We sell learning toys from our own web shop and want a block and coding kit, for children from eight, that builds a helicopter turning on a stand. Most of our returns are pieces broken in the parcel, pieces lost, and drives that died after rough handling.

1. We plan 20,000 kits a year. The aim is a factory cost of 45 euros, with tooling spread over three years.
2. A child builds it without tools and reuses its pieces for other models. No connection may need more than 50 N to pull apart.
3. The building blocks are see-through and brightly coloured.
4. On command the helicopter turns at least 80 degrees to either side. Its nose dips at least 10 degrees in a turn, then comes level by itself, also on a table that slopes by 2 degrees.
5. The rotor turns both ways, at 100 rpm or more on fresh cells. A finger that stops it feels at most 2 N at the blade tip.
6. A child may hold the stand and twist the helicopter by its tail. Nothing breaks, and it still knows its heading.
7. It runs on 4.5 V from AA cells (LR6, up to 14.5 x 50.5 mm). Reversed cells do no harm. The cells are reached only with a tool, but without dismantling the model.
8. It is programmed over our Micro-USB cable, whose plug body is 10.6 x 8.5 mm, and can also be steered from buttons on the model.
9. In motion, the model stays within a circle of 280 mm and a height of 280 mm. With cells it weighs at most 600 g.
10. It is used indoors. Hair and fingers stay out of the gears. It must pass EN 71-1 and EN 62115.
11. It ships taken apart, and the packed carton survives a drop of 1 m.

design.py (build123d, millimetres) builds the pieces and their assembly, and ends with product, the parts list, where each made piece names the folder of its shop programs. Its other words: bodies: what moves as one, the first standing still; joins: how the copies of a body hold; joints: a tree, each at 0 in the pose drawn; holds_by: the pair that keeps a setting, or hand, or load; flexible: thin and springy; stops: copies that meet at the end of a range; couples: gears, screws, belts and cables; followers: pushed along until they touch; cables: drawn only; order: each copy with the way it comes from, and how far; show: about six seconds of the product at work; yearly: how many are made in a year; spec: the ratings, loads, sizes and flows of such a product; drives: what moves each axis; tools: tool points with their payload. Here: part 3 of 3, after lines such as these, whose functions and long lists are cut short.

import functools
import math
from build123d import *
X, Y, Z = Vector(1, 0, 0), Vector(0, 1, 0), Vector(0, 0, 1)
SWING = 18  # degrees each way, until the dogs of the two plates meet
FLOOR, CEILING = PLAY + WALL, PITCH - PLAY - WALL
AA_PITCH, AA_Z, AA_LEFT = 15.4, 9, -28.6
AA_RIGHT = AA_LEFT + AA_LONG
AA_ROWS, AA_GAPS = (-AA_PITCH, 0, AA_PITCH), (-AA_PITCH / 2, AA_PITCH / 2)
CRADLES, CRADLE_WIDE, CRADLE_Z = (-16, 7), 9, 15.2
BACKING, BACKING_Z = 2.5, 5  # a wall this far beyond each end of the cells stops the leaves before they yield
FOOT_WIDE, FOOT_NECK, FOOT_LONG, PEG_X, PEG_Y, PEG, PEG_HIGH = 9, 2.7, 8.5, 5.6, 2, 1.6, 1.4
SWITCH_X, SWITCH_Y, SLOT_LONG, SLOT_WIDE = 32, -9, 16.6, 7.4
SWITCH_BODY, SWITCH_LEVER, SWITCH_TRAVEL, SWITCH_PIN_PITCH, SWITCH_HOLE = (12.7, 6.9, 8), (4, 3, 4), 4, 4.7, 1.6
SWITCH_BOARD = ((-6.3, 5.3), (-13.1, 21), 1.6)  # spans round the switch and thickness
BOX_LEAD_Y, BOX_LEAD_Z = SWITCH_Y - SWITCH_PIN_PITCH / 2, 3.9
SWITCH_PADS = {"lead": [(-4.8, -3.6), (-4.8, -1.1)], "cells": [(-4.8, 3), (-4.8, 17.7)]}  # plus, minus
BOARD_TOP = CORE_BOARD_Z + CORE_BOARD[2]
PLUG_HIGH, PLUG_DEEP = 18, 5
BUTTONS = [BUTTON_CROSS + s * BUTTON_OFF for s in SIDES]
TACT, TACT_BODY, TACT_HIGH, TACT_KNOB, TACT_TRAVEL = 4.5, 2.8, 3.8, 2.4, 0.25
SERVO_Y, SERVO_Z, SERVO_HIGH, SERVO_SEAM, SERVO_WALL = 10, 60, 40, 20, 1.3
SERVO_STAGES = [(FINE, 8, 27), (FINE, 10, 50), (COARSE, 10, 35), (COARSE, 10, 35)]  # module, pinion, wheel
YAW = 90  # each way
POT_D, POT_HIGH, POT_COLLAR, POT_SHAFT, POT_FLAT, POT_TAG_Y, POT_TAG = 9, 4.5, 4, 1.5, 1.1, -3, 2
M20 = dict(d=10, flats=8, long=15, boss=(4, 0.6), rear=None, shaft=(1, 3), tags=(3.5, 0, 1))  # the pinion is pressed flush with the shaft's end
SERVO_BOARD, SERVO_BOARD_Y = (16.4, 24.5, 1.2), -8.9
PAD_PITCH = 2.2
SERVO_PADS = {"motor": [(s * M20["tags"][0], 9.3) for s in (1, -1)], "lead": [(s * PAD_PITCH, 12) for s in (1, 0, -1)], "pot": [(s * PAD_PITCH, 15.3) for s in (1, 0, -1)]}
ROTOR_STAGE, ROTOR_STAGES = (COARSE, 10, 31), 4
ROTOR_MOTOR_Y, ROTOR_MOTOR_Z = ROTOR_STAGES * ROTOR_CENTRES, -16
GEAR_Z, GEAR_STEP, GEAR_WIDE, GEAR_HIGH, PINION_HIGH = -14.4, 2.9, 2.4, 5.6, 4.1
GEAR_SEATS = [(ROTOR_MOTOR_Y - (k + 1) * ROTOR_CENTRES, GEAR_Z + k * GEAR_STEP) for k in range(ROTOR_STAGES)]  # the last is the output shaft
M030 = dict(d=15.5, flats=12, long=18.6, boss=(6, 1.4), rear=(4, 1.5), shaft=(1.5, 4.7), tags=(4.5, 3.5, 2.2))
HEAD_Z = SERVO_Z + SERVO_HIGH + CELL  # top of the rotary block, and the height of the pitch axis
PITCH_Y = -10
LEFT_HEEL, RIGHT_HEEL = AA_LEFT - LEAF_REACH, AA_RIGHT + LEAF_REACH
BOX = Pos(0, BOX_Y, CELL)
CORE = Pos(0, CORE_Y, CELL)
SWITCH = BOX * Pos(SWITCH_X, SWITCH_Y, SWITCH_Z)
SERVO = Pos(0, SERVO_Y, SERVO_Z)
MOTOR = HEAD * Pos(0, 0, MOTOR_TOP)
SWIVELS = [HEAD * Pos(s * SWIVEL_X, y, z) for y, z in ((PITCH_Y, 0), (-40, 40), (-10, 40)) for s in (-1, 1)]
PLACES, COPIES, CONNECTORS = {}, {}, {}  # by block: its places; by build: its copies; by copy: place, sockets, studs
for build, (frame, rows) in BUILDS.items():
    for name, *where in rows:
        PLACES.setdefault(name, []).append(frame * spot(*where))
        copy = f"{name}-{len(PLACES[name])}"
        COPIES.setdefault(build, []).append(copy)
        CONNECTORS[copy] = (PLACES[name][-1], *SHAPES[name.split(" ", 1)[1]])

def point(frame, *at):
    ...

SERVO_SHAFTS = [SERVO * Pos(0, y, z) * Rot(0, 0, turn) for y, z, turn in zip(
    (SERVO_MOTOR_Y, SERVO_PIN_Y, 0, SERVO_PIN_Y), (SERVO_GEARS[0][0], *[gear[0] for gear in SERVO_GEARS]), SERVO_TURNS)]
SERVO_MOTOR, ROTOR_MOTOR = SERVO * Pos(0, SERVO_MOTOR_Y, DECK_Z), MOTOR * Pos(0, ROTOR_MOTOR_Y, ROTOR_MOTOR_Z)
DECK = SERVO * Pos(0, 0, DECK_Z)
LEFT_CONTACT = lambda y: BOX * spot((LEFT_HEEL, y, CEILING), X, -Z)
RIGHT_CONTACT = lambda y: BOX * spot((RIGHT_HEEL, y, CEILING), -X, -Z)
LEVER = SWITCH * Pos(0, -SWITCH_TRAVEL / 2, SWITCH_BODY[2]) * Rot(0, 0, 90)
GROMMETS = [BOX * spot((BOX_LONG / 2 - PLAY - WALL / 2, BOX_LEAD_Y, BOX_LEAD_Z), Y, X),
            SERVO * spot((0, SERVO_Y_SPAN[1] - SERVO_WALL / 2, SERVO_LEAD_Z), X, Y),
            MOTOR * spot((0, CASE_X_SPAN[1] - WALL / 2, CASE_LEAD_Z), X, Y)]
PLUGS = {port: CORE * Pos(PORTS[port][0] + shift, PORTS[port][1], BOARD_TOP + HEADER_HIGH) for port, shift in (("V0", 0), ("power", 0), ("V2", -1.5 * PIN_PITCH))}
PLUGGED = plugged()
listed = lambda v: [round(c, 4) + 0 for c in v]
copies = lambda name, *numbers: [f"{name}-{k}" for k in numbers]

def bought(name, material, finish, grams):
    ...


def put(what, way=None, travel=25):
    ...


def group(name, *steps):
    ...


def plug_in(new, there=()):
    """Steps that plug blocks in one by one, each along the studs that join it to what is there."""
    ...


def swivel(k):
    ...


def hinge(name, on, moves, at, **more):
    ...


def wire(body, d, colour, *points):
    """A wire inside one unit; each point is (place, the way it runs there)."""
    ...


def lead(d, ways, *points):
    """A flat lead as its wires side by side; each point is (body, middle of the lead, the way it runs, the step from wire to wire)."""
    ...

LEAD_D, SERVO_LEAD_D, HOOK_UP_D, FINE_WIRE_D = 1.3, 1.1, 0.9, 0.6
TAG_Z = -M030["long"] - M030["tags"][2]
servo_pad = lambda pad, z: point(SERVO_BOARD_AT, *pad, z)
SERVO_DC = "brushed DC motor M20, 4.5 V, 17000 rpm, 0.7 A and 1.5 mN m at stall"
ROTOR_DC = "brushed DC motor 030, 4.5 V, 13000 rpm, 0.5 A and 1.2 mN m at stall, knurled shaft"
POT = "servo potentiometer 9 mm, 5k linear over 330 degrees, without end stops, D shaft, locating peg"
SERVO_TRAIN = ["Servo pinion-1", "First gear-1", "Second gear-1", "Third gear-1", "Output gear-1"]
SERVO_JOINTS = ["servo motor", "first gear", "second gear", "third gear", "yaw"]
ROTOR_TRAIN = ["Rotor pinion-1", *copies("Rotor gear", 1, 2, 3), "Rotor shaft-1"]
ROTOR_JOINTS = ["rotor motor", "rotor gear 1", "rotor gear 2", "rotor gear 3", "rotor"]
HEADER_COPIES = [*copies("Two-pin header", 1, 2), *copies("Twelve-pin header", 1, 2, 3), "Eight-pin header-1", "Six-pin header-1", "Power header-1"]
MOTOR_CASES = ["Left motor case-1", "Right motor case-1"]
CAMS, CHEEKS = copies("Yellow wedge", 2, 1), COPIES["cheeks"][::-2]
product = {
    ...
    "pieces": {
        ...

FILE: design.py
        "Servo motor shaft": bought(SERVO_DC, "steel", "steel", 0.1),
        "Servo pinion": bought("motor pinion, module 0.3, 8 teeth, for a 1 mm shaft", "brass", "brass", 0.05),
        "Potentiometer": bought(POT, "PA6", "dark green plastic", 0.6),
        "Potentiometer shaft": bought(POT, "steel", "steel", 0.2),
        "Rotor motor": bought(ROTOR_DC, "steel", "zinc steel", 10.7),
        "Rotor motor shaft": bought(ROTOR_DC, "steel", "steel", 0.3),
        "Noise capacitor": bought("axial ceramic capacitor 100 nF 50 V", "ceramic", "#d8a040 plastic", 0.05),
    },
    "bodies": {
        "frame": ["Base plate-1"],
        "head": ["Rotary block-2", "Centre screw-2", "Output shaft-1", "Clutch ring-1", "Output gear-1", "Potentiometer shaft-1", *COPIES["head"],
                 *copies("Swivel plate", 2, 3), *copies("Rivet", 1, 2)],
        "helicopter": [*COPIES["cabin"], *COPIES["left side"], *COPIES["right side"], *copies("Swivel plate", 1, *range(4, 13)), *copies("Rivet", 3, 4, 5, 6), *MOTOR_CASES,
                       "Gear frame-1", "Rotor motor-1", "Noise capacitor-1", "Grommet-3", *copies("Gear pin", 1, 2, 3), *copies("Case screw", 8, 9, 10)],
        "rotor": ["Rotor shaft-1", "Coupling-1", *COPIES["rotor"]],
        "servo motor": ["Servo motor shaft-1", SERVO_TRAIN[0]],
        "rotor motor": ["Rotor motor shaft-1", ROTOR_TRAIN[0]],
        **{joint: [copy] for joint, copy in [*zip(SERVO_JOINTS[1:4], SERVO_TRAIN[1:4]), *zip(ROTOR_JOINTS[1:4], ROTOR_TRAIN[1:4])]},
        "switch": ["Slide switch lever-1", "Slider-1"],
        **{f"button {k}": [f"Tact switch plunger-{k}", f"Button-{k}"] for k in (1, 2, 3, 4)},
    },
    "joins": [
        *[[*pair, "press"] for pair in sorted({tuple(sorted(link[:2])) for link in PLUGGED})],
        *[[copy, "Battery tray-1", "press"] for copy in (*copies("End contact", 1, 2), *copies("Bridge contact", 1, 2))],  # push-on teeth
        *[[copy, "Core board-1", "solder"] for copy in (*HEADER_COPIES, "USB socket-1", *copies("Tact switch body", 1, 2, 3, 4))],
        *[[copy, "Servo deck-1", "press"] for copy in ("Servo motor-1", "Potentiometer-1", "Servo pin-1")],
        *[[copy, "Gear frame-1", "press"] for copy in ("Rotor motor-1", *copies("Gear pin", 1, 2, 3))],
        *[["Clutch ring-1", copy, "press"] for copy in ("Output shaft-1", "Output gear-1")],
        ["Insert-1", "Battery tray-1", "press"],
        ["Slide switch body-1", "Switch board-1", "solder"], ["Noise capacitor-1", "Rotor motor-1", "solder"],
        ["Two-pin plug-1", "Two-pin header-1", "press"], ["Power plug-1", "Power header-1", "press"], ["Three-pin plug-1", "Twelve-pin header-1", "press"],
        ["Servo pinion-1", "Servo motor shaft-1", "press"],
        ["Rotor pinion-1", "Rotor motor shaft-1", "press"], ["Coupling-1", "Rotor shaft-1", "press"],
    ],
    "joints": [
        hinge("yaw", "frame", "head", SERVO * Pos(0, 0, SERVO_HIGH), range=[-YAW, YAW]),
        {"name": "pitch", "type": "hinge", "on": "head", "moves": "helicopter", "at": [0, PITCH_Y, HEAD_Z], "axis": [1, 0, 0], "range": [0, SWING]},
        hinge("rotor", "helicopter", "rotor", MOTOR),
        *[hinge(name, "frame", name, at) for name, at in zip(SERVO_JOINTS, SERVO_SHAFTS)],
        *[hinge(name, "helicopter", name, MOTOR * Pos(0, y, z)) for name, (y, z) in zip(ROTOR_JOINTS, [(ROTOR_MOTOR_Y, GEAR_Z), *GEAR_SEATS[:-1]])],
        {"name": "switch", "type": "slide", "on": "frame", "moves": "switch", "at": listed(LEVER.position), "axis": [0, 1, 0], "range": [0, SWITCH_TRAVEL],
         "holds_by": ["Slide switch lever-1", "Slide switch body-1"]},
        *[{"name": f"button {k}", "type": "slide", "on": "frame", "moves": f"button {k}", "at": listed(point(CORE, at + Z * BOARD_TOP)), "axis": [0, 0, -1],
           "range": [0, TACT_TRAVEL], "holds_by": [f"Tact switch plunger-{k}", f"Tact switch body-{k}"]} for k, at in enumerate(BUTTONS, 1)],
    ],
    "stops": [
        {"joint": "pitch", "at": 0, "between": [CAMS[0], CHEEKS[0]]},
        {"joint": "pitch", "at": SWING, "between": copies("Swivel plate", 4, 3)},
        *[{"joint": "switch", "at": at, "between": ["Slide switch lever-1", "Slide switch body-1"]} for at in (0, SWITCH_TRAVEL)],
        *[{"joint": f"button {k}", "at": TACT_TRAVEL, "between": [f"Tact switch plunger-{k}", f"Tact switch body-{k}"]} for k in (1, 2, 3, 4)],
    ],
    "couples": [
        {"follows": joints[k], "drive": joints[k + 1], "ratio": -wheel / small, "between": train[k:k + 2]}
        for joints, train, stages in ((SERVO_JOINTS, SERVO_TRAIN, SERVO_STAGES), (ROTOR_JOINTS, ROTOR_TRAIN, [ROTOR_STAGE] * ROTOR_STAGES))
        for k, (_, small, wheel) in reversed(list(enumerate(stages)))],
    # The helicopter's weight keeps its wedges on the column; whichever way the head turns, one of them climbs and dips the nose by up to
    # 16.6 degrees. The swivels' dogs turn with the head and stop it at 18, short of the 22.5 at which it balances: it falls back at any speed.
    "followers": [{"joint": "pitch", "between": [cam, cheek], "toward": -1} for cam, cheek in zip(CAMS, CHEEKS)],
    "drives": [
        {"joint": "yaw", "by": ["Servo motor-1", "Servo motor shaft-1"], "rated": 0.08, "peak": 0.22, "speed": 490},
        {"joint": "rotor", "by": ["Rotor motor-1", "Rotor motor shaft-1"], "rated": 0.02, "peak": 0.07, "speed": 840},
    ],
    "tools": [{"on": "Yellow hub-1", "at": listed(PLACES["Yellow hub"][0].position), "payload_kg": 0}],
    # Supply rails. Battery: three AA cells, 4.5 V, 1.5 A at most, through a resettable fuse, a MOSFET against reversed cells and the
    # slide switch (the only stop), on the two-wire lead to the core's power port. On the core's board a voltage detector and a second
    # MOSFET cut it off below 2.5 V.
    # Logic: 3.3 V, 0.1 A, from the core's regulator, fed by the battery or by USB.
    # Rotor motor, 0.5 A at stall: TB6612 bridge on the core, port V0, two-wire lead. A resettable fuse in each motor port holds 0.2 A
    # and opens at 0.4 A.
    # Servo motor, 0.7 A at stall: DRV8837 bridge on the servo's board, which takes battery, ground and pulses from port V2 on the
    # three-wire lead. A resettable fuse in the motor's line holds 0.25 A and opens at 0.5 A. Its potentiometer reaches the servo's
    # controller on three wires. The four buttons are inputs on the core's board.
    "cables": [
        *lead(LEAD_D, 2,
              ("helicopter", point(ROTOR_MOTOR, 0, M030["tags"][1] + 0.7, TAG_Z + 1), Y, X * 2 * M030["tags"][0]),
              ("helicopter", GROMMETS[2].position - Y * 2, Y, X * LEAD_D), ("helicopter", GROMMETS[2].position + Y * 4, Y, X * LEAD_D),
              ("helicopter", (-4, 72, 130), (-0.25, 0.65, -0.7), Vector(0.8, 0.6) * LEAD_D),
              ("frame", (-17, 103, 88), (-0.5, 0.35, -0.8), Vector(0.6, 0.8) * LEAD_D), ("frame", (-45, 105, 57), (-0.45, -0.65, -0.6), Vector(0.8, -0.55) * LEAD_D),
              ("frame", (-39, 76, 55), (0.3, -0.95, 0.1), Vector(0.95, 0.3) * LEAD_D), ("frame", (-31, 47, 56), (0.25, -0.7, -0.65), X * LEAD_D),
              ("frame", PLUGS["V0"].position + Z * PLUG_HIGH, -Z, X * LEAD_D)),
        *lead(SERVO_LEAD_D, 3,
              ("frame", servo_pad(SERVO_PADS["lead"][1], SERVO_BOARD[2]), Y, X * PAD_PITCH),
              ("frame", GROMMETS[1].position - Y * 2, Y, X * SERVO_LEAD_D), ("frame", GROMMETS[1].position + Y * 4, Y, X * SERVO_LEAD_D),
              ("frame", (-4, 39, 68), (-0.15, 0.45, -0.9), X * SERVO_LEAD_D),
              ("frame", PLUGS["V2"].position + Z * PLUG_HIGH, -Z, -Y * SERVO_LEAD_D * 1.2)),
        *lead(LEAD_D, 2,
              ("frame", point(SWITCH, SWITCH_PADS["lead"][0][0], BOX_LEAD_Y - SWITCH_Y, -SWITCH_BOARD[2]), X - Z, Y * 2.5),
              ("frame", GROMMETS[0].position - X * 5, X, Y * LEAD_D), ("frame", GROMMETS[0].position + X * 4, X, Y * LEAD_D),
              ("frame", (68, -27, 30), (0.7, 0.1, 0.7), Y * LEAD_D), ("frame", (88, -14, 65), (0.15, 0.45, 0.9), Vector(-0.4, 0.9, -0.3) * LEAD_D),
              ("frame", (78, 2, 84), (-0.8, 0.6, 0), Vector(0.6, 0.8) * LEAD_D), ("frame", (45, 21, 56), (-0.65, 0.25, -0.7), Vector(0.4, 0.9) * LEAD_D),
              ("frame", PLUGS["power"].position + Z * PLUG_HIGH, -Z, X * LEAD_D)),
        wire("frame", HOOK_UP_D, "red", (point(RIGHT_CONTACT(-AA_PITCH), PEG_X, FOOT_WIDE / 2 - 0.3, 0.7), Y),
             (point(BOX, AA_RIGHT + BACKING, AA_GAPS[0], CEILING - 2), X - Z), (point(SWITCH, *SWITCH_PADS["cells"][0], 0), -Z)),
        wire("frame", HOOK_UP_D, "black", (point(LEFT_CONTACT(AA_PITCH), FOOT_LONG - 0.5, FOOT_WIDE / 2 - 0.3, 0.7), X),
             (point(BOX, CRADLES[0] - 2, AA_PITCH / 2, CEILING - 1), X), (point(BOX, RIGHT_HEEL - 2, AA_PITCH / 2, CEILING - 1), X),
             (point(SWITCH, *SWITCH_PADS["cells"][1], 0), -Z)),
        *[wire("frame", FINE_WIRE_D, colour, (point(SERVO_MOTOR, -pad[0], 0.7, -M20["long"] - 0.6), Y), (servo_pad(pad, 0), Y))
          for pad, colour in zip(SERVO_PADS["motor"], ("red", "black"))],
        *[wire("frame", FINE_WIRE_D, colour, (point(DECK, -pad[0], POT_TAG_Y, -POT_HIGH - POT_TAG), -Z), (servo_pad(pad, SERVO_BOARD[2]), -Y))
          for pad, colour in zip(SERVO_PADS["pot"], ("red", "yellow", "black"))],
    ],
    "order": [
        *[swivel(k) for k in range(1, len(SWIVELS) + 1)],
        group("switch board", put("Switch board-1"), put(["Slide switch body-1", "Slide switch lever-1"], Z), put("Slider-1", Z)),
        group("door", put("Battery lid-1"), put("Lid screw-1", -Z), put("Screw clip-1", -X)),
        group("battery box", put("Battery tray-1"), put("Insert-1", -Z), put([*copies("End contact", 1, 2), *copies("Bridge contact", 1, 2)], -Z),
              put("@switch board", -Z), put("Grommet-1", -Z), put(copies("Cell", 1, 2, 3), -Z), put("@door", -Z), put("Switch cover-1", -Z),
              put(copies("Case screw", 1, 2, 3), -Z)),
        group("core board", put("Core board-1"), *[put([f"Tact switch body-{k}", f"Tact switch plunger-{k}"], Z) for k in (1, 2, 3, 4)], put(HEADER_COPIES, Z), put("USB socket-1", Z)),
        group("core", put("Core top-1"), put(copies("Light pipe", 1, 2, 3), -Z), put(copies("Button", 1, 2, 3, 4), -Z), put("@core board", -Z),
              put("Core bottom-1", -Z), put(copies("Case screw", 4, 5, 6, 7), -Z)),
        group("servo motor", put(["Servo motor-1", "Servo motor shaft-1"]), put("Servo pinion-1", Z)),  # the press backs the shaft's rear end
        group("servo output", put("Output shaft-1"), put("Clutch ring-1", Z), put("Output gear-1", Z)),
        # The five wires and the lead are soldered on the board's open front while it hangs from the deck.
        group("servo gears", put("Servo deck-1"), put("@servo motor", -Z), put(["Potentiometer-1", "Potentiometer shaft-1"], -Z), put("Servo board-1", -Z),
              put("Servo pin-1", Z), *[put(copy, Z) for copy in SERVO_TRAIN[1:-1]], put("@servo output", Z)),
        group("servo", put("Servo bottom-1"), put("Spindle-1", Z, 35), put("Rotary block-1", -Z), put("Centre screw-1", -Z),
              put("Grommet-2", Z), put("@servo gears", Z, 35), put("Servo top-1", Z), put(copies("Servo screw", 1, 2, 3, 4), Z),
              put("Bush-1", Z), put("Rotary block-2", Z), put("Centre screw-2", Z)),
        group("rotor motor", put(["Rotor motor-1", "Rotor motor shaft-1"]), put("Rotor pinion-1", Z), put("Noise capacitor-1", -Z)),
        group("rotor gears", put("Gear frame-1"), put("@rotor motor", -Z), put(copies("Gear pin", 1, 2, 3), Z), *[put(copy, Z) for copy in ROTOR_TRAIN[1:]]),
        group("gear motor", put("Left motor case-1"), put("@rotor gears", X), put("Grommet-3", X), put("Right motor case-1", X),
              put(copies("Case screw", 8, 9, 10), X)),
        *[group(name, *plug_in(COPIES[name])) for name in ("left pier", "right pier")],
        group("rotor", *plug_in(["Coupling-1", *COPIES["rotor"]])),
        group("column", *plug_in(COPIES["foot"]), put("@servo", Y), *plug_in(COPIES["cheeks"], ["Servo bottom-1"]), put(COPIES["head"], -Y),
              put("@swivel 1", -X), put("@swivel 2", X)),
        *[group(side, *plug_in(COPIES[side][:-2]), put(f"@swivel {k + 2}", way), put(COPIES[side][-2], -way), put(COPIES[side][-1], -Y), put(f"@swivel {k}", way))
          for side, k, way in (("left side", 3, X), ("right side", 4, -X))],
        group("cabin", put("@gear motor"), *plug_in(COPIES["cabin"], MOTOR_CASES)),
        put("Base plate-1"), put("Base plate-2", X), put("@core", Z), put("@left pier", -X, 45), put("@right pier", X, 45),
        put("@column", Z), put("@left side", -X), put("@cabin", X, 60), put("@right side", X), put("@rotor", Z), put("@battery box", -Y, 60),
        put(["Two-pin plug-1", "Three-pin plug-1", "Power plug-1"], Z, 12),
    ],
    "show": [
        {"move": {"rotor": 360, "button 3": TACT_TRAVEL}, "seconds": 1, "steady": True},
        {"move": {"rotor": 1080, "yaw": YAW, "button 3": 0}, "seconds": 2, "steady": True},
        {"move": {"rotor": 1440, "button 2": TACT_TRAVEL}, "seconds": 1, "steady": True},
        {"move": {"rotor": 2160, "yaw": 0, "button 2": 0}, "seconds": 2, "steady": True},
    ],
    "spec": {"grams": 540, "volts": 4.5},
}
